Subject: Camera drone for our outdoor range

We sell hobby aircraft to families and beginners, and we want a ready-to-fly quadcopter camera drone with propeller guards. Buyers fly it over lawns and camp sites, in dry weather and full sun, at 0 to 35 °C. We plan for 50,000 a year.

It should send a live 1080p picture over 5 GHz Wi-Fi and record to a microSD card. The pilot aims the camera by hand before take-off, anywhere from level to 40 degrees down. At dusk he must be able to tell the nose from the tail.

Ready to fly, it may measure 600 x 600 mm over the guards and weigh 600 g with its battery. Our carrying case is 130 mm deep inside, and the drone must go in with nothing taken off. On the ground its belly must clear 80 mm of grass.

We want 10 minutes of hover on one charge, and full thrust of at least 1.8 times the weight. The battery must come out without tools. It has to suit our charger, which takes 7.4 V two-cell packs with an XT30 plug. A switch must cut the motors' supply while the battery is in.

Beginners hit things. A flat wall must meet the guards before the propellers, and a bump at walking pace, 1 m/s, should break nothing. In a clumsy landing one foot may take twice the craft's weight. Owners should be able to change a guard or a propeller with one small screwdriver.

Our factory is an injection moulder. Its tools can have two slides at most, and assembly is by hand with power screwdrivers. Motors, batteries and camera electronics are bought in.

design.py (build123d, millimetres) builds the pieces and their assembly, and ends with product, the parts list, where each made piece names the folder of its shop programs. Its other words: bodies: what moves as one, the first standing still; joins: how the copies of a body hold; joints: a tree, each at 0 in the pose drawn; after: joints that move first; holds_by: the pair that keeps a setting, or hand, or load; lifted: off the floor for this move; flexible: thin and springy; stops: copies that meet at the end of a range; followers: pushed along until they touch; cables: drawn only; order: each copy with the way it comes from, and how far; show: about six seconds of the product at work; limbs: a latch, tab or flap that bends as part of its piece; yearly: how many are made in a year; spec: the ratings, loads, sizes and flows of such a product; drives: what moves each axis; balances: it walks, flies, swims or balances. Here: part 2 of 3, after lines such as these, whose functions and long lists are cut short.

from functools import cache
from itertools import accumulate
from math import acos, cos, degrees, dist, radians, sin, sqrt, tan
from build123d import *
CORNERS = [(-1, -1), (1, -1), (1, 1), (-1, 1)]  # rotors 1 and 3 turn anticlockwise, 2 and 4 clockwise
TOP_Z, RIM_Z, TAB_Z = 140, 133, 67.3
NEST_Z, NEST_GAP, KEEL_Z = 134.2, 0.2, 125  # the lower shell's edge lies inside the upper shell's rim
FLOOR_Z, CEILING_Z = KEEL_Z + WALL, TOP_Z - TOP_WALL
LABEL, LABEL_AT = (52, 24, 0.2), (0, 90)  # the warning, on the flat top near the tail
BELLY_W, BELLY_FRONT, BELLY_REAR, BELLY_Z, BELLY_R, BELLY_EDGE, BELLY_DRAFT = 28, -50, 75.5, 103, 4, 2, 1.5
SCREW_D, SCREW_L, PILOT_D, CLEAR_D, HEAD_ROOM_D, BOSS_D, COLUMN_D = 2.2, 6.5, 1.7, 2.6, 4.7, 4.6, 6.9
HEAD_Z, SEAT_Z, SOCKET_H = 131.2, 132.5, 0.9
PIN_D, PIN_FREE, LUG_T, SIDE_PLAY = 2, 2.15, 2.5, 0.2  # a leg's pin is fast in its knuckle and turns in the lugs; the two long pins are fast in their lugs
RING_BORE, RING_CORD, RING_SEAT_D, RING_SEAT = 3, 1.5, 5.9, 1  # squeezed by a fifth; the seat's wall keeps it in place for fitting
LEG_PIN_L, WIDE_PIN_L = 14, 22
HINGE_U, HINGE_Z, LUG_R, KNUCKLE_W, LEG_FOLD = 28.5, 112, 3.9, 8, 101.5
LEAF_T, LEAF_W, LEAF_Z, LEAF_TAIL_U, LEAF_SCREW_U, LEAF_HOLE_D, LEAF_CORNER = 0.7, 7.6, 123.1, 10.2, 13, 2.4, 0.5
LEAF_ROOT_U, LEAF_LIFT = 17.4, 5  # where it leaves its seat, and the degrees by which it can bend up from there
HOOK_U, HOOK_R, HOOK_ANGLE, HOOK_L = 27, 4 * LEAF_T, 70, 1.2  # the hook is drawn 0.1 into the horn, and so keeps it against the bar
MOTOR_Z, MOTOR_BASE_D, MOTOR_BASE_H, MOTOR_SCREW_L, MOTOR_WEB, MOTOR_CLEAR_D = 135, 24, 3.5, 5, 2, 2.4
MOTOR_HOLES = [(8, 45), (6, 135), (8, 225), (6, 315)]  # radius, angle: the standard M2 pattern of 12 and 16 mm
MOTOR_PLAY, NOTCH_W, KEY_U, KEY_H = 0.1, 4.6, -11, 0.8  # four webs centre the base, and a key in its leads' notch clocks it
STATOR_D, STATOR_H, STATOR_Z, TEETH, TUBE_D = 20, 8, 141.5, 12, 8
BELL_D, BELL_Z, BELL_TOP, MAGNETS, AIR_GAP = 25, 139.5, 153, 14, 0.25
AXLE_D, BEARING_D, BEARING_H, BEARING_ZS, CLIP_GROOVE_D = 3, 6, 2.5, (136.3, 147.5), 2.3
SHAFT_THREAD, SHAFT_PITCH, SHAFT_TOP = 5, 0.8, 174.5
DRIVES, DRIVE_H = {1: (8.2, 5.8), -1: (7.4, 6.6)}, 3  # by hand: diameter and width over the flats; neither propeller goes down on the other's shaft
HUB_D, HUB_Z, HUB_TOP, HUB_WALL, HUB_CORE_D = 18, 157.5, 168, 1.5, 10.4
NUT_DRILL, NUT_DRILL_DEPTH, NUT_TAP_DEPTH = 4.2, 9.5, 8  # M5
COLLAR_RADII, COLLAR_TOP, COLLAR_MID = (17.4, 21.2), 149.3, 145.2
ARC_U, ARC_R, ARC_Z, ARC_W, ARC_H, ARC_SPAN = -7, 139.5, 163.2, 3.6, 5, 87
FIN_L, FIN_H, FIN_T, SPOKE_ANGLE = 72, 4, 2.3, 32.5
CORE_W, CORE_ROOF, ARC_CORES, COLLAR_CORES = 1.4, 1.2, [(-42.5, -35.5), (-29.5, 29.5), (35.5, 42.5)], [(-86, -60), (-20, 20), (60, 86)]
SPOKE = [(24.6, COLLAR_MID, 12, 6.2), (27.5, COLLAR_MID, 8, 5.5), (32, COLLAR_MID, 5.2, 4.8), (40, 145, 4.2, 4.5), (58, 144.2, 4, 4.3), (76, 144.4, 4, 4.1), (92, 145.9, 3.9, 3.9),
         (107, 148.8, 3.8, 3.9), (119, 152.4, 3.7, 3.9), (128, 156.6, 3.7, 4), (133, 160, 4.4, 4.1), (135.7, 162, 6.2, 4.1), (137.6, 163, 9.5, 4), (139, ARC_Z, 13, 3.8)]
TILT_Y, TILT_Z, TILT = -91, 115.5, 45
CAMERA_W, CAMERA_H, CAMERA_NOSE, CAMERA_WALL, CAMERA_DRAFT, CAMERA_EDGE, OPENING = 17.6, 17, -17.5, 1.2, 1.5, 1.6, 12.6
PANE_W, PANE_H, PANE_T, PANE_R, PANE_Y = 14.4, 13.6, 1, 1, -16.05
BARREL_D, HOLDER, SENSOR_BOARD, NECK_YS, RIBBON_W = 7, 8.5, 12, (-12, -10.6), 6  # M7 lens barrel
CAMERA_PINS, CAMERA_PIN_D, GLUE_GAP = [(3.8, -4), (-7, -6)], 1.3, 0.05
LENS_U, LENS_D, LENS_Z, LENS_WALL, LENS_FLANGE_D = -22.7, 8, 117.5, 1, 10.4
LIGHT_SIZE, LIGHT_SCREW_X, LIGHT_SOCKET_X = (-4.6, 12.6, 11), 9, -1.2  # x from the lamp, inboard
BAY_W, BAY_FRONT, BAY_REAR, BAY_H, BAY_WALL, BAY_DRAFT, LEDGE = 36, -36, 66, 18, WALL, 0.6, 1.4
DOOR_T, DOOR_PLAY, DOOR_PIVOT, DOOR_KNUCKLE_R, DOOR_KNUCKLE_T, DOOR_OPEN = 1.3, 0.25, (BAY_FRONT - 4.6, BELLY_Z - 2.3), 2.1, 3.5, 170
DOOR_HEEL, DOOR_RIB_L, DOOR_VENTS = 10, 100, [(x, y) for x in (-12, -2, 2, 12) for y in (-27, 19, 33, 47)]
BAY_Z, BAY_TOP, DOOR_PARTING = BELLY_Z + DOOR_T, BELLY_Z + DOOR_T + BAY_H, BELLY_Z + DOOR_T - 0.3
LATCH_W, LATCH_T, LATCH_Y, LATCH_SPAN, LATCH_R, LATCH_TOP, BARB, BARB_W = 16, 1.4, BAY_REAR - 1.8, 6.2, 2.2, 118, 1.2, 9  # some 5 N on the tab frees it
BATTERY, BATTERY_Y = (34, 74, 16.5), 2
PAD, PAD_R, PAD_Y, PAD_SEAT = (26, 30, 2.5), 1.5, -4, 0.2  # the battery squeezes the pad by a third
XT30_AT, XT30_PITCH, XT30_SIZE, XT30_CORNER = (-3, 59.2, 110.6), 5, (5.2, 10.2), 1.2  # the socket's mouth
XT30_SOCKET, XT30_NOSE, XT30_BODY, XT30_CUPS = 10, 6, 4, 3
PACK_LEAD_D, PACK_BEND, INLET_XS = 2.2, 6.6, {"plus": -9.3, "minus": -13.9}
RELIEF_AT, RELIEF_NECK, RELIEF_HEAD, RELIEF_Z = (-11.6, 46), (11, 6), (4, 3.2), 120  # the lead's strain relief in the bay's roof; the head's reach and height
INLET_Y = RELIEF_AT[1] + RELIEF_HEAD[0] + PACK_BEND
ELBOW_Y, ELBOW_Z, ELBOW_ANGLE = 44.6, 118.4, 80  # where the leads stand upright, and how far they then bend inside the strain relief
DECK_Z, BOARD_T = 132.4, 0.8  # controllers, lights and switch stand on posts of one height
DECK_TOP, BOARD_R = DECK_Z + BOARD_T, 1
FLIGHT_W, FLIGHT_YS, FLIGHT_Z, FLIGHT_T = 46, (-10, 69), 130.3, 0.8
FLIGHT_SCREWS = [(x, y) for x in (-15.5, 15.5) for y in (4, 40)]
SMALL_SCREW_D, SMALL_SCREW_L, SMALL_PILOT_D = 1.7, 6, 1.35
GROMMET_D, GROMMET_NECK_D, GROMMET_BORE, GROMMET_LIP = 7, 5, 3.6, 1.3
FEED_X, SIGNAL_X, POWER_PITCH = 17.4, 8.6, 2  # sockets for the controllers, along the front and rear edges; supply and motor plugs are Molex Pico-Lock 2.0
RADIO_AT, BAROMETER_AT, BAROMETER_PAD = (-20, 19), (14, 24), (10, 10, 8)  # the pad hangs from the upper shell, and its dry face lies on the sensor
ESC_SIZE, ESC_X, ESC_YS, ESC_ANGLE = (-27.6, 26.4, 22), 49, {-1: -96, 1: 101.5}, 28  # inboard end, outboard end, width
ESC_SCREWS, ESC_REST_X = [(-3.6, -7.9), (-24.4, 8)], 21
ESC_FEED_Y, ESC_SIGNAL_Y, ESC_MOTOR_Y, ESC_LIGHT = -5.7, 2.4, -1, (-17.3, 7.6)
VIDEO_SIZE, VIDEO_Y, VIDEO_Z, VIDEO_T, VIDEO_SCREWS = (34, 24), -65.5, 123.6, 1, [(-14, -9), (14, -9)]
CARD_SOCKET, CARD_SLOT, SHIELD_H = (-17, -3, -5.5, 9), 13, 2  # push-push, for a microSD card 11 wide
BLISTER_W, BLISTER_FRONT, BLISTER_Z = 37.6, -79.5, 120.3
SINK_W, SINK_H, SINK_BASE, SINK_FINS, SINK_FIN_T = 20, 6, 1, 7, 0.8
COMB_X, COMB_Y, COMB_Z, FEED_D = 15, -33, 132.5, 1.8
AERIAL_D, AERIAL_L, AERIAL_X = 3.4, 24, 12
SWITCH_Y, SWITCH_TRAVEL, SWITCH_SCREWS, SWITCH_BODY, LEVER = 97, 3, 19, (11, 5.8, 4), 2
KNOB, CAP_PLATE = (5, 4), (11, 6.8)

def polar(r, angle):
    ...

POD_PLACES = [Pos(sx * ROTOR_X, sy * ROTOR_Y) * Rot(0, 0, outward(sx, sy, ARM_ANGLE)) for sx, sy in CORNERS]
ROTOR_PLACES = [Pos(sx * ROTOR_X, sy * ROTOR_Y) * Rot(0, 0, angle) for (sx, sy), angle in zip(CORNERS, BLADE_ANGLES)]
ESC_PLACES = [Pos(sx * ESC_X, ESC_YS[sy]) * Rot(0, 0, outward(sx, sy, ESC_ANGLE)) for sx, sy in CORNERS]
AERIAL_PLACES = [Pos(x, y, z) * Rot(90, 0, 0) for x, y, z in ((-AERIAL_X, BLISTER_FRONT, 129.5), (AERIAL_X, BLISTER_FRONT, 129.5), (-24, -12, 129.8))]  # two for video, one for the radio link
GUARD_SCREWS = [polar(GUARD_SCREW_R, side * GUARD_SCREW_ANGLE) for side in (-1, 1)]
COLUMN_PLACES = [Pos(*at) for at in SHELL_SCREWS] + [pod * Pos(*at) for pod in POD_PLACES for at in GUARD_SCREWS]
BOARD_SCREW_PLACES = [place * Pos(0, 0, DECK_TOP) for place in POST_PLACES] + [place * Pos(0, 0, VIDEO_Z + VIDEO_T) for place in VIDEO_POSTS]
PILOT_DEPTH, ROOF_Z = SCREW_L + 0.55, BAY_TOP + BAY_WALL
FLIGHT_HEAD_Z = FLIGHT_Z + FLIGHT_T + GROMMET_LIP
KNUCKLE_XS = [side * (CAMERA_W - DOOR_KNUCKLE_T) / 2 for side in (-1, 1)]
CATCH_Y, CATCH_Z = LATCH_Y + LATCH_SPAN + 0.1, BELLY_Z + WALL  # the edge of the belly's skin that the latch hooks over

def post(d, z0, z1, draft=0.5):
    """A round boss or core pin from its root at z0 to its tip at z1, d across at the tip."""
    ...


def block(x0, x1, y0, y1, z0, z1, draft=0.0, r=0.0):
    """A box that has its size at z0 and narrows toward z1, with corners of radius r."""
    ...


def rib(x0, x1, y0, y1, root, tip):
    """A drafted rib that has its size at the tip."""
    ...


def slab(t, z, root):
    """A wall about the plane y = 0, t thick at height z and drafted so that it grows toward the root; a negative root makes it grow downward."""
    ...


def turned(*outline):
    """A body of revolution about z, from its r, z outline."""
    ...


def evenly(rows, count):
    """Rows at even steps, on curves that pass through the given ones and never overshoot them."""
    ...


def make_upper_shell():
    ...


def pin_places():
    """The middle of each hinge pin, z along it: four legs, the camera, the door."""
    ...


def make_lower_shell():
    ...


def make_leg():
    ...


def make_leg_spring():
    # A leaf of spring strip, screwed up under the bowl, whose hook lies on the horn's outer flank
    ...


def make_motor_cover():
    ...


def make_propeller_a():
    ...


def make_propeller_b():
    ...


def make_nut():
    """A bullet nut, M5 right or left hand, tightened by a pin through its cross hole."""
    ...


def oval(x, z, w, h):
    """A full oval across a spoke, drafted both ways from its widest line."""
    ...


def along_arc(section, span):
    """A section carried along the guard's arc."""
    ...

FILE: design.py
def guard_cores():
    """The drafted grooves under arc and collar."""
    with BuildPart() as grooves:
        for u, r, root, top, spans in ((ARC_U, ARC_R, ARC_Z - ARC_H, ARC_Z + ARC_H / 2, ARC_CORES), (0, sum(COLLAR_RADII) / 2 - 0.1, TOP_Z - 0.5, COLLAR_TOP, COLLAR_CORES)):
            with BuildSketch(Plane((u, 0, top - CORE_ROOF))):
                for start, end in spans:
                    SlotArc(Edge.make_circle(r, start_angle=start, end_angle=end), CORE_W)
            extrude(amount=root - top + CORE_ROOF, taper=-0.6)
    return grooves.part


def make_guard():
    r0, r1 = COLLAR_RADII
    with BuildPart() as collar:
        with BuildSketch(Plane.XZ) as ring:
            Polygon((r0 + 0.1, TOP_Z), (r1 - 0.1, TOP_Z), (r1, COLLAR_MID), (r1 - 0.6, COLLAR_TOP), (r0 + 0.1, COLLAR_TOP), (r0, COLLAR_MID), align=None)
            fillet(ring.vertices().group_by(Axis.Y)[-1], 0.9)
        revolve(axis=Axis.Z)
        with BuildSketch(Plane.XZ):
            Polygon((-0.3, TOP_Z - 1), (30, TOP_Z - 1), (30, COLLAR_TOP + 1), (-0.3, COLLAR_TOP + 1), (-0.6, COLLAR_MID), align=None)
        extrude(amount=30, both=True, mode=Mode.INTERSECT)
    with BuildPart() as fin:
        top = ARC_Z + ARC_H / 2 + FIN_H
        add(along_arc(oval(0, ARC_Z + 1, FIN_T, 2 * (top - ARC_Z - 1)), ARC_SPAN / 2))
        with BuildSketch(Plane.YZ):
            Polygon((-FIN_L / 2 - 5, ARC_Z), (FIN_L / 2 + 5, ARC_Z), (FIN_L / 2 - 4, top + 1), (4 - FIN_L / 2, top + 1), align=None)
        extrude(amount=2 * ARC_R, mode=Mode.INTERSECT)
    with BuildPart() as hoop:
        add(along_arc(oval(0, ARC_Z, ARC_W, ARC_H), ARC_SPAN))
        add(fin.part)
        with Locations(Rot(0, 0, SPOKE_ANGLE), Rot(0, 0, -SPOKE_ANGLE)):
            add(Solid.make_loft([oval(*row) for row in evenly(SPOKE, 44)]))
    with BuildPart() as guard:
        with Locations((ARC_U, 0)):
            add(hoop.part)
        add(post(2 * r0 + 1, TOP_Z - 1, COLLAR_TOP + 1, 0), mode=Mode.SUBTRACT)
        add(collar.part)
        add(guard_cores(), mode=Mode.SUBTRACT)
        with Locations(*GUARD_SCREWS):  # spigots that reach through the upper shell to the lower shell's columns
            b = BOSS_D / 2
            add(turned((0, SEAT_Z), (b - 0.3, SEAT_Z), (b, SEAT_Z + 0.3), (b + 0.12, COLLAR_MID), (b - 0.2, COLLAR_MID + 1.6), (b - 1.2, COLLAR_MID + 2.6), (0, COLLAR_MID + 2.6)))
            add(post(PILOT_D - 0.14, SEAT_Z - 1, COLLAR_MID - 1, 0.6), mode=Mode.SUBTRACT)
    return guard.part


# ---------------------------------------------------------------- camera, about its pivot

def camera_outline(inset=0.0):
    """The housing from the side. Its heel meets the lower shell at full tilt."""
    r, lead = CAMERA_H / 2, 25
    heel = (KEEL_Z - TILT_Z) / cos(radians(lead))
    touch = 90 - TILT - lead + degrees(acos(r / heel))
    with BuildSketch(Plane.YZ) as side:
        with BuildLine():
            Polyline(polar(r, touch), polar(heel, 90 - TILT - lead), (r, -r), (CAMERA_NOSE, -r), (CAMERA_NOSE, r), (0, r))
            RadiusArc((0, r), polar(r, touch), r)
        make_face()
        if inset:
            offset(amount=-inset, kind=Kind.INTERSECTION)
        fillet(side.vertices().group_by(Axis.X)[0], 2 - inset * 1.2)
        fillet(side.vertices().group_by(Axis.Y)[0].sort_by(Axis.X)[-1], 4 - inset)
    return side.sketch


def camera_openings():
    """The window in front and the ribbon's slot on top, across both halves."""
    with BuildPart() as cuts:
        with BuildSketch(Plane.XZ.offset(-CAMERA_NOSE + 3)) as window:
            Polygon(*[(x * OPENING / 2, z * (OPENING / 2 - 0.1 + 0.36 * (1 - abs(x)))) for x, z in ((-1, -1), (0, -1), (1, -1), (1, 1), (0, 1), (-1, 1))], align=None)
            fillet(window.vertices().filter_by(lambda p: abs(p.X) > 1), 1)
        extrude(amount=-3 - CAMERA_WALL - 0.5)
        with BuildSketch(Plane.XY.offset(CAMERA_H / 2 - 2.5)):
            w = RIBBON_W / 2 + 0.4
            Polygon((-w, -0.5), (0, -0.7), (w, -0.5), (w, 1.1), (0, 1.3), (-w, 1.1), align=None)
        extrude(amount=5.5)
    return cuts.part


def camera_half():
    # The half on +x; lens module and pane are glued into its cradle and groove
    w, inner = CAMERA_W / 2, CAMERA_W / 2 - CAMERA_WALL
    across = Rot(0, 90, 0)
    web = lambda y0, y1, z0, z1: Rot(0, 90, 0) * rib(-z1, -z0, y0, y1, inner + 0.3, 0.1)
    with BuildPart() as room:
        extrude(camera_outline(CAMERA_WALL), amount=inner, dir=(1, 0, 0), taper=CAMERA_DRAFT)
        pane_back, far = PANE_Y + PANE_T + 0.1, CAMERA_H / 2
        add([web(pane_back, pane_back + 1, 5.6, far), web(pane_back, pane_back + 1, -far, -5.6), web(NECK_YS[0] + 0.1, NECK_YS[1] - 0.1, -far, far), web(-7.5, -6.5, -far, far)], mode=Mode.SUBTRACT)
        with Locations(*[Pos(0, y, z) * across for y, z in CAMERA_PINS]):
            add(post(3.2, inner + 0.3, 0), mode=Mode.SUBTRACT)
        with Locations(across):
            add([post(4, inner + 0.3, 0.1), post(RING_SEAT_D + 2, inner + 0.3, inner - RING_SEAT)], mode=Mode.SUBTRACT)
        with Locations(Pos(0, NECK_YS[0] - 0.5, 0) * Rot(-90, 0, 0)):
            add(post(BARREL_D + 2 * GLUE_GAP, 0, 2.2, 0))
        add(block(0, HOLDER / 2 + GLUE_GAP, -9, -5, -HOLDER / 2 - GLUE_GAP, HOLDER / 2 + GLUE_GAP))
        add(block(-5, 0, -30, 30, -30, 30), mode=Mode.SUBTRACT)
    with BuildPart() as half:
        extrude(camera_outline(), amount=w, dir=(1, 0, 0), taper=CAMERA_DRAFT)
        fillet(half.faces().sort_by(Axis.X)[-1].edges(), CAMERA_EDGE)
        add([room.part, camera_openings()], mode=Mode.SUBTRACT)
        with Locations(across):
            add([post(RING_SEAT_D, w + 1, w - RING_SEAT), post(PIN_FREE, w + 1, -1, 0)], mode=Mode.SUBTRACT)
    return half.part


def make_camera_right():
    with BuildPart() as half:
        add(camera_half())
        with Locations(*[Pos(0, y, z) * Rot(0, 90, 0) for y, z in CAMERA_PINS]):
            add(post(CAMERA_PIN_D + 0.1, -1, 4, 0), mode=Mode.SUBTRACT)
    return half.part


def make_camera_left():
    with BuildPart() as half:
        add(mirror(camera_half(), Plane.YZ, mode=Mode.PRIVATE))
        with Locations(*[Pos(0, y, z) * Rot(0, 90, 0) for y, z in CAMERA_PINS]):
            add(turned((0, -0.5), (CAMERA_PIN_D / 2, -0.5), (CAMERA_PIN_D / 2, 1.7), (CAMERA_PIN_D / 2 - 0.3, 2), (0, 2)))
    return half.part


def make_camera_window():
    with BuildPart() as pane:
        with BuildSketch():
            RectangleRounded(PANE_W, PANE_H, PANE_R)
        extrude(amount=PANE_T)
    return pane.part


def make_lens_module():
    """Sensor on its board, holder, and an M7 barrel with the lens."""
    with BuildPart() as module:
        add([block(-w / 2, w / 2, -w / 2, w / 2, 3.6, top) for w, top in ((SENSOR_BOARD, 4.2), (HOLDER, 8.2))])
        add(turned((0, 8), (4.1, 8), (4.1, -NECK_YS[1]), (BARREL_D / 2, -NECK_YS[1]), (BARREL_D / 2, -NECK_YS[0]), (4.6, -NECK_YS[0]), (4.6, 14.2), (4.2, 14.6), (3.4, 14.6), (1.6, 13.8), (0, 14.2)))
    return module.part


# ---------------------------------------------------------------- door, lights, switch cap, pads

def latch_outline():
    """The U-spring at the door's rear edge, in y and z: up from the door, over, and down to a thumb tab."""
    y0, y1, t, r = LATCH_Y, LATCH_Y + LATCH_SPAN, LATCH_T, LATCH_R
    mid, bend = y0 + r + 0.25, LATCH_TOP - r
    with BuildSketch(Plane.YZ) as spring:
        with BuildLine():
            Polyline((mid + r - t, bend), (y1 - t, BELLY_Z - 2), (y1, BELLY_Z - 2), (y1, BELLY_Z), (mid + r, bend))
            ThreePointArc((mid + r, bend), (mid, LATCH_TOP), (mid - r, bend))
            Polyline((mid - r, bend), (y0, BELLY_Z), (y0 + t + 0.1, BELLY_Z), (mid - r + t, bend))
            ThreePointArc((mid - r + t, bend), (mid, LATCH_TOP - t), (mid + r - t, bend))
        make_face()
    return spring.sketch


def latch_flanks():
    """The latch's width, drafted both ways from the door's parting line."""
    w, y0, y1 = LATCH_W / 2, LATCH_Y - 5, CATCH_Y + 10
    return [block(-w, w, y0, y1, DOOR_PARTING, z, draft) for z, draft in ((LATCH_TOP + 1, 3), (BELLY_Z - 3, 1))]


def make_door():
    half, front, rear = BAY_W / 2 + LEDGE - DOOR_PLAY, BAY_FRONT - LEDGE + DOOR_PLAY, BAY_REAR + LEDGE - DOOR_PLAY
    (py, pz), r = DOOR_PIVOT, DOOR_KNUCKLE_R
    heel_y, heel_z = polar(DOOR_HEEL, 90 + degrees(acos((BELLY_Z - pz) / DOOR_HEEL)) + DOOR_OPEN)  # it meets the belly when the door is open
    with BuildPart() as latch:
        extrude(latch_outline(), amount=LATCH_W, both=True)
        add(Part() + latch_flanks(), mode=Mode.INTERSECT)
    with BuildPart() as knuckle:
        with BuildSketch(Plane.YZ):
            with BuildLine():
                Polyline((py, pz + r), (front, pz + r), (front, BELLY_Z + 0.3), (py + DOOR_RIB_L, BELLY_Z + 0.3), (py + DOOR_RIB_L, BELLY_Z - 0.5), (py + heel_y, pz + heel_z), (py, pz - r))
                ThreePointArc((py, pz - r), (py - r, pz), (py, pz + r))
            make_face()
            with Locations(DOOR_PIVOT):
                Circle(PIN_FREE / 2, mode=Mode.SUBTRACT)
        extrude(amount=DOOR_KNUCKLE_T, both=True)
        add(slab(DOOR_KNUCKLE_T, pz + r, 1), rotation=(0, 0, 90), mode=Mode.INTERSECT)
    with BuildPart() as door:
        with BuildSketch(Plane.XY.offset(BELLY_Z)):
            with Locations((0, (front + rear) / 2)):
                RectangleRounded(2 * half, rear - front, 2.3)
            with Locations((0, LATCH_Y + 5.5)):
                Rectangle(LATCH_W + 2, 10, mode=Mode.SUBTRACT)
            with Locations(*DOOR_VENTS):
                SlotOverall(10, 2, rotation=90, mode=Mode.SUBTRACT)
        extrude(amount=DOOR_T)
        with Locations((0, PAD_Y)):
            add(block(-PAD[0] / 2 - 0.4, PAD[0] / 2 + 0.4, -PAD[1] / 2 - 0.4, PAD[1] / 2 + 0.4, BAY_Z + 0.1, BAY_Z - PAD_SEAT, 10, PAD_R), mode=Mode.SUBTRACT)
        add([rib(x - 0.45, x + 0.45, BAY_FRONT + 2, BAY_REAR - 2, BAY_Z - 0.3, BAY_Z + 1.2) for x in (2 - BAY_W / 2, BAY_W / 2 - 2)])
        add(latch.part)
        with BuildSketch(Plane.YZ):
            Polygon((CATCH_Y - 0.7, CATCH_Z + 0.22), (CATCH_Y + BARB, CATCH_Z + 0.22), (CATCH_Y + BARB, CATCH_Z + 0.7), (CATCH_Y - 1.1, CATCH_Z + 4.8), align=None)
        extrude(amount=BARB_W / 2, both=True)
        with Locations(*[(x, 0) for x in KNUCKLE_XS]):
            add(knuckle.part)
    return door.part


def make_light_lens():
    r, centre, top = LENS_D / 2, LENS_Z + LENS_D / 2, DECK_Z - 0.15  # the light board shuts it in
    with BuildPart() as lens:
        with BuildSketch(Plane.XZ):
            with BuildLine():
                RadiusArc((0, LENS_Z), (r, centre), -r)
                Polyline((r, centre), (r + 0.05, FLOOR_Z), (LENS_FLANGE_D / 2, FLOOR_Z), (LENS_FLANGE_D / 2, FLOOR_Z + 1.1), (r + 0.25, FLOOR_Z + 1.1), (r + 0.15, top),
                         (r - LENS_WALL + 0.15, top), (r - LENS_WALL, centre))
                RadiusArc((r - LENS_WALL, centre), (0, LENS_Z + LENS_WALL), r - LENS_WALL)
                Line((0, LENS_Z + LENS_WALL), (0, LENS_Z))
            make_face()
        revolve(axis=Axis.Z)
    return lens.part


def make_switch_cap():
    top = DECK_TOP - SWITCH_BODY[2] - 0.15
    with BuildPart() as cap:
        add(block(-CAP_PLATE[0] / 2, CAP_PLATE[0] / 2, -CAP_PLATE[1] / 2, CAP_PLATE[1] / 2, FLOOR_Z + 0.05, FLOOR_Z + 1.1, 0, 1))
        add(block(-KNOB[0] / 2, KNOB[0] / 2, -KNOB[1] / 2, KNOB[1] / 2, FLOOR_Z + 0.1, KEEL_Z - 1.4, 0, 0.8))
        add(block(-2.2, 2.2, -2.2, 2.2, FLOOR_Z + 0.8, top, 0, 0.8))
        add(block(-LEVER / 2 - 0.12, LEVER / 2 + 0.12, -LEVER / 2 - 0.12, LEVER / 2 + 0.12, top + 0.1, KEEL_Z - 0.1, 0.6), mode=Mode.SUBTRACT)
    return cap.part


def pad(w, l, t):
    with BuildPart() as foam:
        with BuildSketch():
            RectangleRounded(w, l, PAD_R)
        extrude(amount=t)
    return foam.part


def make_battery_pad():
    return pad(*PAD)


def make_barometer_pad():
    return pad(*BAROMETER_PAD)


def make_warning_label():
    return pad(*LABEL)


# ---------------------------------------------------------------- boards, bare

def board(x0, x1, y0, y1, t, r, holes, d):
    with BuildPart() as plate:
        with BuildSketch():
            with Locations(((x0 + x1) / 2, (y0 + y1) / 2)):
                RectangleRounded(x1 - x0, y1 - y0, r)
            with Locations(*holes):
                Circle(d / 2, mode=Mode.SUBTRACT)
        extrude(amount=t)
    return plate.part


def make_flight_board():
    return board(-FLIGHT_W / 2, FLIGHT_W / 2, *FLIGHT_YS, FLIGHT_T, BOARD_R, FLIGHT_SCREWS, GROMMET_NECK_D)


def make_speed_controller():
    x0, x1, w = ESC_SIZE
    return board(x0, x1, -w / 2, w / 2, BOARD_T, BOARD_R, ESC_SCREWS, CLEAR_D)


def make_light_board():
    x0, x1, w = LIGHT_SIZE
    return board(x0, x1, -w / 2, w / 2, BOARD_T, BOARD_R, [(LIGHT_SCREW_X, 0)], CLEAR_D)


# ---------------------------------------------------------------- bought: the motor

def make_motor_base():
    top, (low, high) = MOTOR_Z + MOTOR_BASE_H, BEARING_ZS
    with BuildPart() as base:
        add(turned((3.5, MOTOR_Z), (MOTOR_BASE_D / 2 - 0.5, MOTOR_Z), (MOTOR_BASE_D / 2, MOTOR_Z + 0.5), (MOTOR_BASE_D / 2, top), (TUBE_D / 2 + 0.6, top), (TUBE_D / 2 + 0.6, STATOR_Z), (TUBE_D / 2, STATOR_Z),
                   (TUBE_D / 2, high + BEARING_H), (BEARING_D / 2, high + BEARING_H), (BEARING_D / 2, high), (2.6, high), (2.6, low + BEARING_H), (BEARING_D / 2, low + BEARING_H), (BEARING_D / 2, low), (3.5, low)))
        with Locations(*[(*polar(*at), top) for at in MOTOR_HOLES]):
            Cylinder(1, 2 * MOTOR_BASE_H, mode=Mode.SUBTRACT)
        with Locations(*[(*polar(8.2, a), top) for a in (0, 90, 270)]):
            Cylinder(2.7, 2 * MOTOR_BASE_H, mode=Mode.SUBTRACT)
        add(block(-MOTOR_BASE_D, -5.5, -NOTCH_W / 2, NOTCH_W / 2, MOTOR_Z - 1, top + 1), mode=Mode.SUBTRACT)  # the leads leave here
    return base.part


def make_motor_stator():
    r = STATOR_D / 2
    with BuildPart() as stack:
        with BuildSketch(Plane.XY.offset(STATOR_Z)):
            Circle(r)
            Circle(r - 0.7, mode=Mode.SUBTRACT)
            with PolarLocations(r, TEETH, 180 / TEETH):
                Rectangle(3, 1.1, mode=Mode.SUBTRACT)
            with PolarLocations(7.2, TEETH):
                Rectangle(4.6, 1.3)
            Circle(5.1)
            Circle(TUBE_D / 2, mode=Mode.SUBTRACT)
        extrude(amount=STATOR_H)
    return stack.part


def make_motor_winding():
    with BuildPart() as coils:
        with BuildSketch(Plane.XZ):
            with Locations((7.2, STATOR_Z + STATOR_H / 2)):
                RectangleRounded(3.9, STATOR_H + 2.6, 0.9)
        revolve(axis=Axis.Z)
        with Locations((0, 0, STATOR_Z + STATOR_H / 2)):
            with PolarLocations(8.3, TEETH, 180 / TEETH):
                Box(4.6, 0.7, 2 * STATOR_H, mode=Mode.SUBTRACT)
            with PolarLocations(7.2, TEETH):
                Box(4.6, 1.3, STATOR_H, mode=Mode.SUBTRACT)
    return coils.part


def make_motor_magnets():
    r, outer = STATOR_D / 2 + AIR_GAP, BELL_D / 2 - 0.8
    with BuildPart() as poles:
        with BuildSketch(Plane.XY.offset(STATOR_Z - 0.5)):
            Circle(outer)
            Circle(r, mode=Mode.SUBTRACT)
            with PolarLocations(r, MAGNETS):
                Rectangle(2, 0.8, mode=Mode.SUBTRACT)
        extrude(amount=STATOR_H + 1)
    return poles.part


def motor_rotor(hand):
    """Bell, steel axle and propeller shaft with two flats."""
    r, axle, (low, high) = BELL_D / 2, AXLE_D / 2, BEARING_ZS
    groove, inner, (drive_d, flats) = low - 0.3, BELL_TOP - 1.3, DRIVES[hand]
    with BuildPart() as rotor:
        add(turned((0, groove - 0.9), (axle, groove - 0.9), (axle, groove - 0.45), (CLIP_GROOVE_D / 2, groove - 0.45), (CLIP_GROOVE_D / 2, groove), (axle, groove), (axle, high + BEARING_H),
                   (axle + 0.5, high + BEARING_H), (axle + 0.5, high + BEARING_H + 0.5), (3.5, inner), (r - 0.8, inner), (r - 0.8, BELL_Z), (r, BELL_Z), (r, BELL_TOP - 0.8), (r - 0.8, BELL_TOP),
                   (4, BELL_TOP), (4, HUB_Z - 2), (HUB_CORE_D / 2 - 0.2, HUB_Z - 0.8), (HUB_CORE_D / 2 - 0.2, HUB_Z), (SHAFT_THREAD / 2, HUB_Z),
                   (SHAFT_THREAD / 2, SHAFT_TOP - 0.5), (SHAFT_THREAD / 2 - 0.5, SHAFT_TOP), (0, SHAFT_TOP)))
        with BuildSketch(Plane.XY.offset(HUB_Z)):
            Circle(drive_d / 2)
            Rectangle(HUB_D, flats, mode=Mode.INTERSECT)
        extrude(amount=DRIVE_H)
        chamfer(rotor.faces().filter_by(Plane.XY).filter_by_position(Axis.Z, HUB_Z + 1, HUB_TOP)[0].outer_wire().edges(), 0.3)
        with Locations((0, 0, BELL_TOP)):
            with PolarLocations(8, 6):
                Cylinder(2.9, 4, mode=Mode.SUBTRACT)
    return rotor.part


def make_motor_rotor_rh():
    return motor_rotor(1)


def make_motor_rotor_lh():
    return motor_rotor(-1)


def ring(bore, d, h):
    return turned((bore / 2, 0), (d / 2, 0), (d / 2, h), (bore / 2, h))


def make_motor_clip():
    with BuildPart() as clip:
        add(ring(CLIP_GROOVE_D, 5.5, 0.4))
        add(block(0, 3, -0.95, 0.95, -1, 1), mode=Mode.SUBTRACT)
    return clip.part


# ---------------------------------------------------------------- bought: the rest

def screw(d, length, head_d, head_h, point):
    """A pan head screw with a cross recess; the head bears on z = 0."""
    with BuildPart() as body:
        add(turned((0, -length), (point[0], -length), (d / 2, point[1] - length), (d / 2, 0), (head_d / 2, 0), (head_d / 2, head_h * 0.55), (1.3, head_h), (0, head_h)))
        with PolarLocations(0, 2, 0, 180):
            add(block(-1, 1, -0.22, 0.22, head_h * 0.4, head_h + 1), mode=Mode.SUBTRACT)
    return body.part


def make_pin(length):
    r, bore = PIN_D / 2 + 0.008, 0.7
    return turned((bore, 0), (r - 0.15, 0), (r, 0.5), (r, length - 0.5), (r - 0.15, length), (bore, length))


def make_friction_ring():
    with BuildPart() as o_ring:
        Torus((RING_BORE + RING_CORD) / 2, RING_CORD / 2)
    return o_ring.part


def make_grommet():
    a, b, c = GROMMET_BORE / 2, GROMMET_NECK_D / 2, GROMMET_D / 2
    return turned((a, -GROMMET_LIP), (c - 0.4, -GROMMET_LIP), (c, -0.6), (c, 0), (b, 0), (b, FLIGHT_T), (c, FLIGHT_T), (c, FLIGHT_T + 0.6), (c - 0.4, FLIGHT_T + GROMMET_LIP), (a, FLIGHT_T + GROMMET_LIP))


def make_battery():
    w, l, h = BATTERY
    with BuildPart() as pack:
        add(block(-w / 2, w / 2, -l / 2, l / 2, 0, h))
        fillet(pack.edges(), 2)
        add(block(-3.5, 3.5, l / 2 - 5, l / 2 + 1, h - 6.5, h - 2.5), mode=Mode.SUBTRACT)  # balance socket
    return pack.part


def xt30(z0, z1, inset=0.0):
    """The XT30 outline: two corners are cut, so that it goes in one way only; the cut end is the minus pole."""
    w, l = (size / 2 - inset for size in XT30_SIZE)
    with BuildPart() as body:
        with BuildSketch(Plane.XY.offset(z0)):
            Polygon((-w, -l), (w, -l), (w, l - XT30_CORNER), (w - XT30_CORNER, l), (XT30_CORNER - w, l), (-w, l - XT30_CORNER), align=None)
        extrude(amount=z1 - z0)
    return body.part


def solder_cups(z0, z1):
    """The two cups in their sleeves."""
    return [Pos(0, side * XT30_PITCH / 2) * post(3.2, z0, z1, 0) for side in (-1, 1)]


def make_battery_socket():
    with BuildPart() as socket:
        add([xt30(0, XT30_SOCKET), *solder_cups(XT30_SOCKET, XT30_SOCKET + XT30_CUPS)])
        add(xt30(0, XT30_NOSE + 0.2, 0.6), mode=Mode.SUBTRACT)
    return socket.part


def make_battery_plug():
    with BuildPart() as plug:
        add([xt30(-XT30_BODY, 0), xt30(0, XT30_NOSE, 0.59), *solder_cups(-XT30_BODY, -XT30_BODY - XT30_CUPS)])
    return plug.part


def make_strain_relief():
    # An elbow that is moulded on the socket's two leads; its bead snaps under the roof
    (w, l), (reach, h) = (size / 2 for size in RELIEF_NECK), RELIEF_HEAD
    with BuildPart() as elbow:
        add([block(-w, w, -l, l, RELIEF_Z, ROOF_Z, 0, 1), block(-w - 0.8, w + 0.8, -l, reach, ROOF_Z, ROOF_Z + h, 0, 1), block(-w - 0.5, w + 0.5, -l - 0.5, l + 0.5, BAY_TOP, RELIEF_Z + 0.5, 17, 1.5)])
        with Locations(*[Pos(x - RELIEF_AT[0], ELBOW_Y + PACK_BEND - RELIEF_AT[1], ELBOW_Z) * Rot(0, 90, 0) for x in INLET_XS.values()]):
            Torus(PACK_BEND, PACK_LEAD_D / 2, mode=Mode.SUBTRACT)
    return elbow.part


def make_video_board():
    (l, w), top = VIDEO_SIZE, VIDEO_T
    with BuildPart() as video:
        add(board(-l / 2, l / 2, -w / 2, w / 2, VIDEO_T, 1.5, VIDEO_SCREWS, CLEAR_D))
        add([block(-4.5, 4.5, -6, -2, top, 2.8), block(-10, -5, -4, 4, top, 2.1), block(-3, 3, 0, 5, top, 2.1), block(5, 9, 1, 5, top, 3),  # ribbon socket, two memories, coil
             block(-2.5, 2.5, 7.5, 11.7, top, 3.9), block(*CARD_SOCKET, -1.8, 0), block(-2.5, 9.5, -9.5, 9.5, -SHIELD_H, 0)])  # supply socket, microSD socket, shield over encoder and radio
        with Locations((-AERIAL_X, 9), (AERIAL_X, 9)):  # antenna sockets
            add(post(2.2, top, 3, 0))
    return video.part


def make_heat_sink():
    """Its fins hang down, and lie along the way of flight."""
    with BuildPart() as sink:
        add(block(-SINK_W / 2, SINK_W / 2, -SINK_W / 2, SINK_W / 2, 0, -SINK_BASE))
        with GridLocations((SINK_W - SINK_FIN_T) / (SINK_FINS - 1), 0, SINK_FINS, 1):
            add(block(-SINK_FIN_T / 2, SINK_FIN_T / 2, -SINK_W / 2, SINK_W / 2, 0, -SINK_H))
    return sink.part

def make_aerial():
    r = AERIAL_D / 2
    return turned((0, 0), (r - 0.8, 0), (r, 1.2), (r, AERIAL_L - 1), (r - 0.7, AERIAL_L), (0, AERIAL_L))


def make_switch_body():
    l, w, h = SWITCH_BODY
    top = DECK_TOP
    with BuildPart() as body:
        add(block(-l / 2, l / 2, -w / 2, w / 2, top - h, top))
        with Locations((0, 0, DECK_Z)):
            add(board(-SWITCH_SCREWS / 2 - 2.6, SWITCH_SCREWS / 2 + 2.6, -w / 2, w / 2, BOARD_T, 2, [(side * SWITCH_SCREWS / 2, 0) for side in (-1, 1)], CLEAR_D))
        with Locations((-SWITCH_TRAVEL, 0), (0, 0), (SWITCH_TRAVEL, 0)):
            add(block(-0.6, 0.6, -0.25, 0.25, top, top + 2.4))
        reach, side = SWITCH_TRAVEL / 2, LEVER / 2 + 0.05
        add([block(-reach - LEVER / 2, reach + LEVER / 2, -side, side, top - h - 1, top - h + 1), block(-reach - 2.6, reach + 2.6, -1.85, 1.85, top - h + 0.6, top - 1.3)], mode=Mode.SUBTRACT)
    return body.part


def make_switch_slider():
    top, h = DECK_TOP, SWITCH_BODY[2]
    with BuildPart() as slider:
        add([block(-2.5, 2.5, -1.8, 1.8, top - h + 0.65, top - 1.35), block(-LEVER / 2, LEVER / 2, -LEVER / 2, LEVER / 2, KEEL_Z + 0.6, top - h + 1)])
    return slider.part


def at(place, *point):
    """A point given in the axes of that place, in the product's."""
    return [round(v, 2) for v in (place * Pos(*point)).position]


def heading(place, *way):
    return [round(v, 4) for v in (place * Pos(*way)).position - place.position]


FLIP, HERE = Rot(180, 0, 0), Location()
CAMERA_PLACE, SWITCH_PLACE = Pos(0, TILT_Y, TILT_Z), Pos(0, SWITCH_Y)
SLIDER_PLACE = SWITCH_PLACE * Pos(SWITCH_TRAVEL / 2, 0)  # switched on
LIGHT_PLACES = [pod * Pos(LENS_U, 0, DECK_TOP) * Rot(0, 180, 0) for pod in POD_PLACES]  # lamp side down
XT30_PLACE = Plane(XT30_AT, x_dir=(0, -1, 0), z_dir=(1, 0, 0)).location  # minus pole down

if __name__ == "__main__":
    base, stator, winding, magnets, clip = make_motor_base(), make_motor_stator(), make_motor_winding(), make_motor_magnets(), make_motor_clip()
    rotor_rh, rotor_lh, leg_spring = make_motor_rotor_rh(), make_motor_rotor_lh(), make_leg_spring()
    bearing, washer = ring(AXLE_D, BEARING_D, BEARING_H), ring(AXLE_D, 4, 0.3)
    propeller_a, propeller_b, nut = make_propeller_a(), make_propeller_b(), make_nut()
    leg, guard, cover, lens, light, controller = make_leg(), make_guard(), make_motor_cover(), make_light_lens(), make_light_board(), make_speed_controller()
    leg_pin, wide_pin, o_ring, grommet, aerial = make_pin(LEG_PIN_L), make_pin(WIDE_PIN_L), make_friction_ring(), make_grommet(), make_aerial()
    tapping, flanged, motor_screw = screw(SCREW_D, SCREW_L, 4.2, 1.8, (0.2, 1.76)), screw(SMALL_SCREW_D, SMALL_SCREW_L, 5.5, 1.3, (0.2, 1.3)), screw(2, MOTOR_SCREW_L, 4, 1.6, (0.75, 0.24))
    pins, ring_out = pin_places(), (SIDE_PLAY - RING_SEAT) / 2
    assembly = Compound(children=[
        HERE * make_lower_shell(),  # Lower shell-1
        HERE * make_upper_shell(),  # Upper shell-1
        *[pod * cover for pod in POD_PLACES],  # Motor cover
        *[pod * guard for pod in POD_PLACES],  # Guard
        *[pod * leg for pod in POD_PLACES],  # Leg
        *[pod * leg_spring for pod in POD_PLACES],  # Leg spring
        *[place * Pos(0, 0, -LEG_PIN_L / 2) * leg_pin for place in pins[:4]],  # Leg pin
        *[place * Pos(0, 0, -WIDE_PIN_L / 2) * wide_pin for place in pins[4:]],  # Hinge pin
        *[place * Pos(0, 0, side * (w / 2 + ring_out)) * o_ring for place, w in zip(pins, [KNUCKLE_W] * 4 + [CAMERA_W]) for side in (-1, 1)],  # Friction ring
        *[pod * base for pod in POD_PLACES],  # Motor base
        *[pod * stator for pod in POD_PLACES],  # Motor stator
        *[pod * winding for pod in POD_PLACES],  # Motor winding
        *[pod * Pos(0, 0, z) * bearing for pod in POD_PLACES for z in BEARING_ZS],  # Motor bearing
        *[place * rotor_rh for place in ROTOR_PLACES[0::2]],  # Motor rotor RH
        *[place * rotor_lh for place in ROTOR_PLACES[1::2]],  # Motor rotor LH
        *[place * magnets for place in ROTOR_PLACES],  # Motor magnets
        *[place * Pos(0, 0, BEARING_ZS[0] - 0.3) * washer for place in ROTOR_PLACES],  # Motor washer
        *[place * Pos(0, 0, BEARING_ZS[0] - 0.72) * clip for place in ROTOR_PLACES],  # Motor clip
        *[place * propeller_a for place in ROTOR_PLACES[0::2]],  # Propeller A
        *[place * propeller_b for place in ROTOR_PLACES[1::2]],  # Propeller B
        *[Pos(*place.position) * Pos(0, 0, HUB_TOP) * nut for place in ROTOR_PLACES[0::2]],  # Propeller nut RH
        *[Pos(*place.position) * Pos(0, 0, HUB_TOP) * nut for place in ROTOR_PLACES[1::2]],  # Propeller nut LH
        CAMERA_PLACE * make_camera_right(),  # Camera housing right-1
        CAMERA_PLACE * make_camera_left(),  # Camera housing left-1
        CAMERA_PLACE * Pos(0, PANE_Y, 0) * Rot(-90, 0, 0) * make_camera_window(),  # Camera window-1
        CAMERA_PLACE * Rot(90, 0, 0) * make_lens_module(),  # Camera module-1
        HERE * make_door(),  # Battery door-1
        Pos(0, PAD_Y, BAY_Z - PAD_SEAT) * make_battery_pad(),  # Battery pad-1
        Pos(0, BATTERY_Y, BAY_TOP - BATTERY[2]) * make_battery(),  # Battery-1
        XT30_PLACE * make_battery_plug(),  # Battery plug-1
        XT30_PLACE * make_battery_socket(),  # Battery socket-1
        Pos(*RELIEF_AT) * make_strain_relief(),  # Strain relief-1
        Pos(0, 0, FLIGHT_Z) * make_flight_board(),  # Flight board-1
        *[Pos(x, y, FLIGHT_Z) * grommet for x, y in FLIGHT_SCREWS],  # Grommet
        Pos(*BAROMETER_AT, CEILING_Z - BAROMETER_PAD[2]) * make_barometer_pad(),  # Barometer pad-1
        Pos(*LABEL_AT, TOP_Z) * make_warning_label(),  # Warning label-1
        *[place * Pos(0, 0, DECK_Z) * controller for place in ESC_PLACES],  # Speed controller
        *[place * light for place in LIGHT_PLACES],  # Light board
        *[pod * Pos(LENS_U, 0) * lens for pod in POD_PLACES],  # Light lens
        Pos(0, VIDEO_Y, VIDEO_Z) * make_video_board(),  # Video board-1
        Pos(0, VIDEO_Y, VIDEO_Z - SHIELD_H) * make_heat_sink(),  # Heat sink-1
        *[place * aerial for place in AERIAL_PLACES[:2]],  # Video antenna
        AERIAL_PLACES[2] * aerial,  # Radio antenna-1
        SWITCH_PLACE * make_switch_body(),  # Power switch-1
        SLIDER_PLACE * make_switch_slider(),  # Power switch slider-1
        SLIDER_PLACE * make_switch_cap(),  # Switch cap-1
        *[place * Pos(0, 0, HEAD_Z) * FLIP * tapping for place in COLUMN_PLACES],  # Shell screw
        *[place * tapping for place in BOARD_SCREW_PLACES],  # Board screw
        *[pod * Pos(LEAF_SCREW_U, 0, LEAF_Z) * FLIP * tapping for pod in POD_PLACES],  # Spring screw
        *[Pos(x, y, FLIGHT_HEAD_Z) * flanged for x, y in FLIGHT_SCREWS],  # Flanged screw
        *[pod * Pos(*polar(*hole), MOTOR_Z - MOTOR_WEB) * FLIP * motor_screw for pod in POD_PLACES for hole in MOTOR_HOLES],  # Motor screw, nylon patch
    ])


# ---------------------------------------------------------------- the product

def copies(name, first, last=None):
    return [f"{name}-{k}" for k in range(first, (last or first) + 1)]


def handed(k, right, left):
    """The copy on rotor k of a piece that comes in two hands."""
    return f"{right if k % 2 else left}-{(k + 1) // 2}"


def turning(k):
    return [handed(k, "Motor rotor RH", "Motor rotor LH"), f"Motor magnets-{k}", f"Motor washer-{k}", f"Motor clip-{k}"]


def standing(k):
    return [f"Motor base-{k}", f"Motor stator-{k}", f"Motor winding-{k}", *copies("Motor bearing", 2 * k - 1, 2 * k)]


def lead(d, colour, points, start, end, bodies=None, middle=None):
    """A cable through the points, that leaves and arrives in the given directions; middle lists those between, if they are set."""
    unit = lambda a, b: (Vector(b) - Vector(a)).normalized()
    ways = [Vector(way) for way in (start, *(middle or [unit(a, b) + unit(b, c) for a, b, c in zip(points, points[1:], points[2:])]), end)]
    return {"d": d, "finish": f"{colour} rubber",
            "through": [[body, list(p), [round(v, 3) for v in way.normalized()]] for body, p, way in zip(bodies or ["frame"] * len(points), points, ways)]}


def ribbon(cable, pitch):
    """Three cores side by side, along that cable's way."""
    beside = lambda point, way, step: [round(v, 2) for v in Vector(point) + Vector(-way[1], way[0]).normalized() * step]
    return [{**cable, "through": [[body, beside(point, way, n * pitch), way] for body, point, way in cable["through"]]} for n in (-1, 0, 1)]


def arm_cables(k):
    (sx, sy), pod, esc, lamp, (inboard, outboard, _) = CORNERS[k], POD_PLACES[k], ESC_PLACES[k], LIGHT_PLACES[k], ESC_SIZE
    outer, edge, flight_top, along, found = sx * sy, FLIGHT_YS[sy > 0], FLIGHT_Z + FLIGHT_T, heading(esc, 1, 0, 0), []
    for n, (colour, pin) in enumerate((("red", -1.5), ("black", -0.5), ("yellow", 1.5)), -1):  # motor phases, 22 AWG, in three of the plug's four ways
        way = [at(pod, -7.4, 1.4 * n, 139.7), at(pod, -12.5, 1.4 * n, 136.9), at(pod, -22, 1.4 * n + outer * 0.6, 136.3), at(pod, -41, 1.8 * n + outer * 6.2, 135.4),
               at(esc, outboard - 0.5, ESC_MOTOR_Y + pin * POWER_PITCH, DECK_TOP + 1)]
        found.append(lead(1.3, colour, way, heading(pod, -0.7, 0, -1), heading(esc, -1, 0, 0)))
    for colour, pin in (("black", -0.5), ("red", 0.5)):  # controller's supply, 20 AWG; the front pair lies in its comb
        across = -sy * pin * POWER_PITCH
        way = [[sx * FEED_X + across, edge - sy * 0.5, flight_top + 1], *([[sx * COMB_X + across, COMB_Y, COMB_Z], [sx * COMB_X + across, -62, COMB_Z]] if sy < 0 else []),
               at(esc, inboard + 0.5, ESC_FEED_Y - pin * POWER_PITCH, DECK_TOP + 1)]
        found.append(lead(FEED_D, colour, way, [0, sy, 0], along))
    (x, y), side = ESC_LIGHT, -outer * 4
    way = [at(esc, x, y - 2.5, DECK_TOP + 0.8), at(esc, x + 6, y - 8.5, 136.2), at(esc, outboard - 4, -outer * 6, 136.4), at(pod, -42, side, 135), at(pod, -32, side * 0.85, 134.4), at(lamp, LIGHT_SOCKET_X + 2.5, 0, -0.8)]
    found += ribbon(lead(0.6, "grey", way, heading(esc, 0, -1, 0), heading(pod, 1, 0, 0)), 0.7)  # light, three cores of 32 AWG between two Pico-EZmate plugs
    way = [[sx * SIGNAL_X, edge, flight_top + 1.5], *([[sx * SIGNAL_X, -55, 135]] if sy < 0 else []), at(esc, inboard - 8, ESC_SIGNAL_Y, 136), at(esc, inboard, ESC_SIGNAL_Y, DECK_TOP + 1.5)]
    return found + [lead(1.1, "white", way, [0, sy, 0], along)]  # throttle signal and its ground, two cores between two JST SH plugs


def body_cables():
    (_, y, _), rear, socket_z, found = XT30_AT, BATTERY_Y + BATTERY[1] / 2, FLIGHT_Z + FLIGHT_T + 1.5, []
    for colour, pole, pin in (("red", "plus", -XT30_PITCH / 2), ("black", "minus", XT30_PITCH / 2)):  # 16 AWG: pack to plug, and socket through the strain relief to the board
        plug, (x, _, z), inlet = at(XT30_PLACE, 0, pin, -XT30_BODY - XT30_CUPS), at(XT30_PLACE, 0, pin, XT30_SOCKET + XT30_CUPS), INLET_XS[pole]
        found.append(lead(PACK_LEAD_D, colour, [plug, [plug[0] - PACK_BEND + 0.1, y - PACK_BEND, z], [plug[0] - 4.5, rear, z + 1]], [-1, 0, 0], [0, -1, 0], middle=[[0, -1, 0]]))
        low, (back, rise) = min(z, ELBOW_Z - PACK_BEND - 0.4), polar(PACK_BEND, ELBOW_ANGLE)
        way = [[x, y, z], [x + PACK_BEND, y - PACK_BEND, (z + low) / 2], [x, y - 2 * PACK_BEND, low], [inlet + ELBOW_Z - low, ELBOW_Y, low], [inlet, ELBOW_Y, ELBOW_Z],
               [inlet, round(ELBOW_Y + PACK_BEND - back, 2), round(ELBOW_Z + rise, 2)], [inlet, INLET_Y - 0.1, FLIGHT_Z]]
        found.append(lead(PACK_LEAD_D, colour, way, [1, 0, 0], [0, 0.35, 1], middle=[[0, -1, 0], [-1, -0.05, 0], [-1, 0, 0], UP, [0, rise, back]]))
    for colour, n in (("red", 0), ("black", 1)):  # power switch, 28 AWG, on a JST SH plug
        found.append(lead(0.8, colour, [[n - 0.5, FLIGHT_YS[1], socket_z], [1.5 * n, 82, 134.4], [n * SWITCH_TRAVEL, SWITCH_Y - 0.25, 134.6]], [0, 1, 0], [0, 1, 0]))
    found.append(lead(1.6, "yellow", [[0, FLIGHT_YS[0], socket_z], [0, -32, 129.5], [0, VIDEO_Y + 11.7, VIDEO_Z + 2.5]], [0, -1, 0], [0, -1, 0]))  # 5 V, ground and command line
    found.append(lead(0.3, "black", [at(CAMERA_PLACE, 0, -3.6, 3.2), at(CAMERA_PLACE, 0, 0.3, 7.6), [0, TILT_Y + 0.3, FLOOR_Z], [0, TILT_Y - 5, DECK_Z], [0, TILT_Y - 1, DECK_Z + 4], [0, BLISTER_FRONT, 128.5],
                                     [0, VIDEO_Y - 6, VIDEO_Z + 1.9]], [0, 1, 0.2], [0, 1, 0], ["camera"] * 2 + ["frame"] * 5))  # the sensor's flat ribbon, with a loop for the tilt
    for side, place in zip((-1, 1), AERIAL_PLACES):
        found.append(lead(0.9, "grey", [[side * AERIAL_X, VIDEO_Y + 7.9, VIDEO_Z + 2.4], at(place, 0, 0, 0)], [0, -1, 0], [0, -1, 0]))
    found.append(lead(0.9, "grey", [[*RADIO_AT, socket_z], [-24.3, RADIO_AT[1] - 9, 132.3], [-24.3, -4, 130.4], at(AERIAL_PLACES[2], 0, 0, 0)], [-0.7, -1, 0], [0, -1, 0]))
    return found


MOTOR = "brushless outrunner motor 2008, 960 rpm/V, 0.33 ohm, 7.4 V 6 A, sensorless, M5 shaft, Pico-Lock plug, sold in right- and left-hand pairs"
SWITCH = f"slide switch with ears, holes {SWITCH_SCREWS} apart, travel {SWITCH_TRAVEL}, 30 V 0.5 A, with detent, on a lead with JST SH plug"
UP, DOWN, ROTORS = [0, 0, 1], [0, 0, -1], (1, 2, 3, 4)
SHAFT = [{"male": True, "d": SHAFT_THREAD, "pitch": SHAFT_PITCH, "from": [0, 0, SHAFT_TOP], "to": [0, 0, HUB_TOP - 2]}]
NUT_THREAD = [{"male": False, "d": SHAFT_THREAD, "pitch": SHAFT_PITCH, "from": [0, 0, 0], "to": [0, 0, NUT_TAP_DEPTH]}]
GREY, BLACK = "#77787b plastic", "#1d1d1f plastic"

product = {
    "name": "Unonu quadcopter camera drone with propeller guards",
    "yearly": 50000,
    "pieces": {
        "Upper shell": {"folder": "upper_shell", "material": "ASA", "finish": "#f4f4f4 plastic"},
        "Lower shell": {"folder": "lower_shell", "material": "ASA", "finish": GREY},
        "Motor cover": {"folder": "motor_cover", "material": "ASA", "finish": "#96979a plastic"},
        "Guard": {"folder": "guard", "material": "PP-GF30", "finish": "#7c7d80 plastic"},  # guards and propellers are of UV-stabilised grades
        "Leg": {"folder": "leg", "material": "PA6", "finish": BLACK},
        "Leg spring": {"folder": "leg_spring", "material": "stainless spring steel 301", "finish": "stainless steel", "flexible": True},
        "Propeller A": {"folder": "propeller_a", "material": "PA6", "finish": "#dadada plastic"},
        "Propeller B": {"folder": "propeller_b", "material": "PA6", "finish": "#dadada plastic"},
        "Propeller nut RH": {"folder": "nut_rh", "material": "aluminium 6061-T4", "finish": "polished aluminium", "threads": NUT_THREAD},
        "Propeller nut LH": {"folder": "nut_lh", "material": "aluminium 6061-T4", "finish": "polished aluminium", "threads": NUT_THREAD},
        "Camera housing right": {"folder": "camera_right", "material": "ASA", "finish": BLACK},
        "Camera housing left": {"folder": "camera_left", "material": "ASA", "finish": BLACK},
        "Camera window": {"folder": "camera_window", "material": "PC", "finish": "#444446 clear"},  # untinted sheet, which looks dark before the black housing
        "Battery door": {"folder": "battery_door", "material": "ASA", "finish": GREY},
        "Battery pad": {"folder": "battery_pad", "material": "foam", "finish": "black foam"},  # both pads are soft open-cell polyurethane, self-adhesive on one face
        "Barometer pad": {"folder": "barometer_pad", "material": "foam", "finish": "black foam"},
        "Light lens": {"folder": "light_lens", "material": "PC", "finish": "clear"},
        "Switch cap": {"folder": "switch_cap", "material": "ASA", "finish": BLACK},
        "Flight board": {"folder": "flight_board", "material": "FR4", "finish": "black plastic"},  # the boards' colours are solder mask
        "Speed controller": {"folder": "speed_controller", "material": "FR4", "finish": "green plastic"},
        "Light board": {"folder": "light_board", "material": "FR4", "finish": "white plastic"},
        "Motor base": {"bought": MOTOR, "material": "aluminium", "finish": "aluminium", "grams": 3.4,
                       "threads": [{"male": False, "d": 2, "pitch": 0.4, "from": [*polar(*hole), MOTOR_Z], "to": [*polar(*hole), MOTOR_Z + MOTOR_BASE_H]} for hole in MOTOR_HOLES]},
        "Motor stator": {"bought": MOTOR, "material": "steel", "finish": "steel", "grams": 7.6},
        "Motor winding": {"bought": MOTOR, "material": "copper", "finish": "copper", "grams": 4},
        "Motor bearing": {"bought": MOTOR, "material": "steel", "finish": "steel", "grams": 0.26},  # shielded, 3 x 6 x 2.5
        "Motor rotor RH": {"bought": MOTOR, "material": "aluminium", "finish": "#202022 paint", "grams": 5.7, "threads": SHAFT},
        "Motor rotor LH": {"bought": MOTOR, "material": "aluminium", "finish": "#202022 paint", "grams": 5.7, "threads": SHAFT},
        "Motor magnets": {"bought": MOTOR, "material": "steel", "finish": "nickel", "grams": 3.9},
        "Motor washer": {"bought": MOTOR, "material": "brass", "finish": "brass", "grams": 0.014},
        "Motor clip": {"bought": MOTOR, "material": "steel", "finish": "blackened steel", "grams": 0.05},
        "Camera module": {"bought": "1080p camera module with M7 lens and ribbon", "material": "plastic", "finish": "black plastic", "grams": 1.8},
        "Video board": {"bought": "5 GHz Wi-Fi video board with push-push microSD socket and temperature sensor beside it, 5 V 2 W", "material": "FR4", "finish": "#1c2a4a paint", "grams": 6},
        "Heat sink": {"bought": f"heat sink {SINK_W} x {SINK_W} x {SINK_H} with thermal tape, 25 K/W", "material": "aluminium", "finish": "#202022 paint", "grams": 2.6},
        "Video antenna": {"bought": "5 GHz sleeve antenna with U.FL lead", "material": "plastic", "finish": "black plastic", "grams": 0.7},
        "Radio antenna": {"bought": "2.4 GHz sleeve antenna with U.FL lead", "material": "plastic", "finish": "black plastic", "grams": 0.7},
        "Warning label": {"bought": f"printed polyester label {LABEL[0]} x {LABEL[1]}, self-adhesive, UV-stable: Keep hands away until the propellers stand still",
                          "material": "plastic", "finish": "#f2b705 plastic", "grams": 0.3},
        "Battery": {"bought": "lithium-polymer battery 2S 7.4 V 1.8 Ah 20C with protection, thermistor and balance socket", "material": "plastic", "finish": "#b9bcc2 plastic", "grams": 95},
        "Battery plug": {"bought": "XT30U-F battery plug, 15 A lasting, 30 A peak", "material": "PA6", "finish": "yellow plastic", "grams": 1},  # it comes on the pack's leads
        "Battery socket": {"bought": "XT30U-M battery socket on a 16 AWG lead, 15 A lasting, 30 A peak", "material": "PA6", "finish": "yellow plastic", "grams": 1},
        "Strain relief": {"bought": "elbow strain relief for two 16 AWG leads", "material": "TPE", "finish": "black rubber", "grams": 0.5},  # it comes on the socket's leads
        "Power switch": {"bought": SWITCH, "material": "steel", "finish": "nickel", "grams": 0.9},
        "Power switch slider": {"bought": SWITCH, "material": "plastic", "finish": "black plastic", "grams": 0.1},
        "Grommet": {"bought": "silicone damping grommet for a 5 mm hole", "material": "silicone", "finish": "blue rubber", "grams": 0.1},
        "Friction ring": {"bought": f"ORING {RING_BORE}x{RING_CORD}"},
        "Leg pin": {"bought": f"coiled spring pin, light duty, ISO 8751, {PIN_D} x {LEG_PIN_L}", "material": "stainless steel", "finish": "stainless steel", "grams": 0.14},
        "Hinge pin": {"bought": f"coiled spring pin, light duty, ISO 8751, {PIN_D} x {WIDE_PIN_L}", "material": "stainless steel", "finish": "stainless steel", "grams": 0.26},
        "Shell screw": {"bought": f"TAPPING {SCREW_D}x{SCREW_L}"},
        "Board screw": {"bought": f"TAPPING {SCREW_D}x{SCREW_L}"},
        "Spring screw": {"bought": f"TAPPING {SCREW_D}x{SCREW_L}"},
        "Flanged screw": {"bought": f"flange-head thread-forming screw {SMALL_SCREW_D} x {SMALL_SCREW_L}", "material": "steel", "finish": "zinc steel", "grams": 0.27,
                          "threads": [{"male": True, "d": SMALL_SCREW_D, "pitch": -0.6, "from": [0, 0, 0], "to": [0, 0, -SMALL_SCREW_L]}]},
        "Motor screw, nylon patch": {"bought": f"ISO7045 M2x{MOTOR_SCREW_L}"},  # locked by a dry patch, since liquid thread lock cracks ASA
    },
    "bodies": {
        "frame": ["Lower shell-1"],
        **{f"rotor {k}": [*turning(k), handed(k, "Propeller A", "Propeller B"), handed(k, "Propeller nut RH", "Propeller nut LH")] for k in ROTORS},
        **{f"leg {k}": [f"Leg-{k}", f"Leg pin-{k}", *copies("Friction ring", 2 * k - 1, 2 * k)] for k in ROTORS},
        "camera": ["Camera housing right-1", "Camera housing left-1", "Camera window-1", "Camera module-1", *copies("Friction ring", 9, 10)],
        "door": ["Battery door-1", "Battery pad-1"],
        "slider": ["Power switch slider-1", "Switch cap-1"],
    },
    "joins": [
        *[[f"Leg pin-{k}", f"Leg-{k}", "press"] for k in ROTORS], *[[pin, "Lower shell-1", "press"] for pin in copies("Hinge pin", 1, 2)],
        *[[aerial, "Lower shell-1", "glue"] for aerial in ("Video antenna-1", "Video antenna-2", "Radio antenna-1")],
        ["Camera housing left-1", "Camera housing right-1", "glue"], ["Battery pad-1", "Battery door-1", "glue"], ["Barometer pad-1", "Upper shell-1", "glue"], ["Warning label-1", "Upper shell-1", "glue"],
        ["Camera module-1", "Camera housing right-1", "glue"], ["Camera window-1", "Camera housing right-1", "glue"], ["Heat sink-1", "Video board-1", "glue"],
        ["Battery socket-1", "Lower shell-1", "snap"], ["Strain relief-1", "Lower shell-1", "snap"],
        ["Battery plug-1", "Battery socket-1", "press"],  # held by its sprung contacts, and pulled by hand at each change of battery
    ],
    "joints": [
        *[{"name": f"rotor {k}", "type": "hinge", "on": "frame", "moves": f"rotor {k}", "at": at(pod, 0, 0, BEARING_ZS[1]), "axis": UP if k % 2 else DOWN} for k, pod in zip(ROTORS, POD_PLACES)],
        *[{"name": f"leg {k}", "type": "hinge", "on": "frame", "moves": f"leg {k}", "at": at(pod, HINGE_U, 0, HINGE_Z), "axis": heading(pod, 0, 1, 0), "range": [0, LEG_FOLD],
           "holds_by": [f"detent {k}", f"Leg-{k}"], "lifted": True} for k, pod in zip(ROTORS, POD_PLACES)],
        {"name": "camera tilt", "type": "hinge", "on": "frame", "moves": "camera", "at": [0, TILT_Y, TILT_Z], "axis": [1, 0, 0], "range": [0, TILT], "holds_by": ["Friction ring-10", "Lower shell-1"]},
        {"name": "door", "type": "hinge", "on": "frame", "moves": "door", "at": [0, *DOOR_PIVOT], "axis": [-1, 0, 0], "range": [0, DOOR_OPEN], "after": {"latch": 7},
         "holds_by": ["Battery door-1", "Lower shell-1"], "lifted": True},
        {"name": "power", "type": "slide", "on": "frame", "moves": "slider", "at": at(SLIDER_PLACE, 0, 0, DECK_Z - 1), "axis": [1, 0, 0], "range": [-SWITCH_TRAVEL, 0],
         "holds_by": ["Power switch slider-1", "Power switch-1"]},
    ],
    "limbs": [{"name": "latch", "of": "Battery door-1", "box": [[-LATCH_W / 2 - 0.1, LATCH_Y + LATCH_R + 0.25, BELLY_Z - 3], [LATCH_W / 2 + 0.1, CATCH_Y + 2, LATCH_TOP + 1]],
               "at": [0, LATCH_Y + LATCH_R + 0.25, LATCH_TOP - LATCH_T / 2], "axis": [-1, 0, 0], "range": [0, 7]},
              *[{"name": f"detent {k}", "of": f"Leg spring-{k}", "box": [[LEAF_ROOT_U, -LEAF_W, HINGE_Z], [2 * HOOK_U, LEAF_W, KEEL_Z]],
                 "at": at(pod, LEAF_ROOT_U, 0, LEAF_Z + LEAF_T / 2), "axis": heading(pod, 0, -1, 0), "range": [0, LEAF_LIFT]} for k, pod in zip(ROTORS, POD_PLACES)]],
    "followers": [{"joint": f"detent {k}", "between": [f"Leg spring-{k}", f"Leg-{k}"], "toward": -1} for k in ROTORS],
    "stops": [
        *[{"joint": f"leg {k}", "at": end, "between": [f"Leg-{k}", "Lower shell-1"]} for k in ROTORS for end in (0, LEG_FOLD)],
        *[{"joint": "camera tilt", "at": end, "between": ["Camera housing right-1", "Lower shell-1"]} for end in (0, TILT)],
        *[{"joint": "door", "at": end, "between": ["Battery door-1", "Lower shell-1"]} for end in (0, DOOR_OPEN)],
        *[{"joint": "power", "at": end, "between": ["Power switch slider-1", "Power switch-1"]} for end in (-SWITCH_TRAVEL, 0)],
    ],
    # Direct drive: 0.01 N m an ampere, less 0.3 A of idling, gives 0.037 N m at 4 A and 0.045 at 4.8 A, at which a propeller runs 5,600 rpm on 7.4 V and lifts some 280 g.
    # A winding loses 1.9 W in hover and 5.3 W at the rated torque, to air that passes from the cover's windows through the bell and out of the bowl's vents
    "drives": [{"joint": f"rotor {k}", "by": [f"Motor stator-{k}", turning(k)[0]], "rated": 0.037, "peak": 0.045, "speed": 5600 * 6} for k in ROTORS],
    "balances": True,
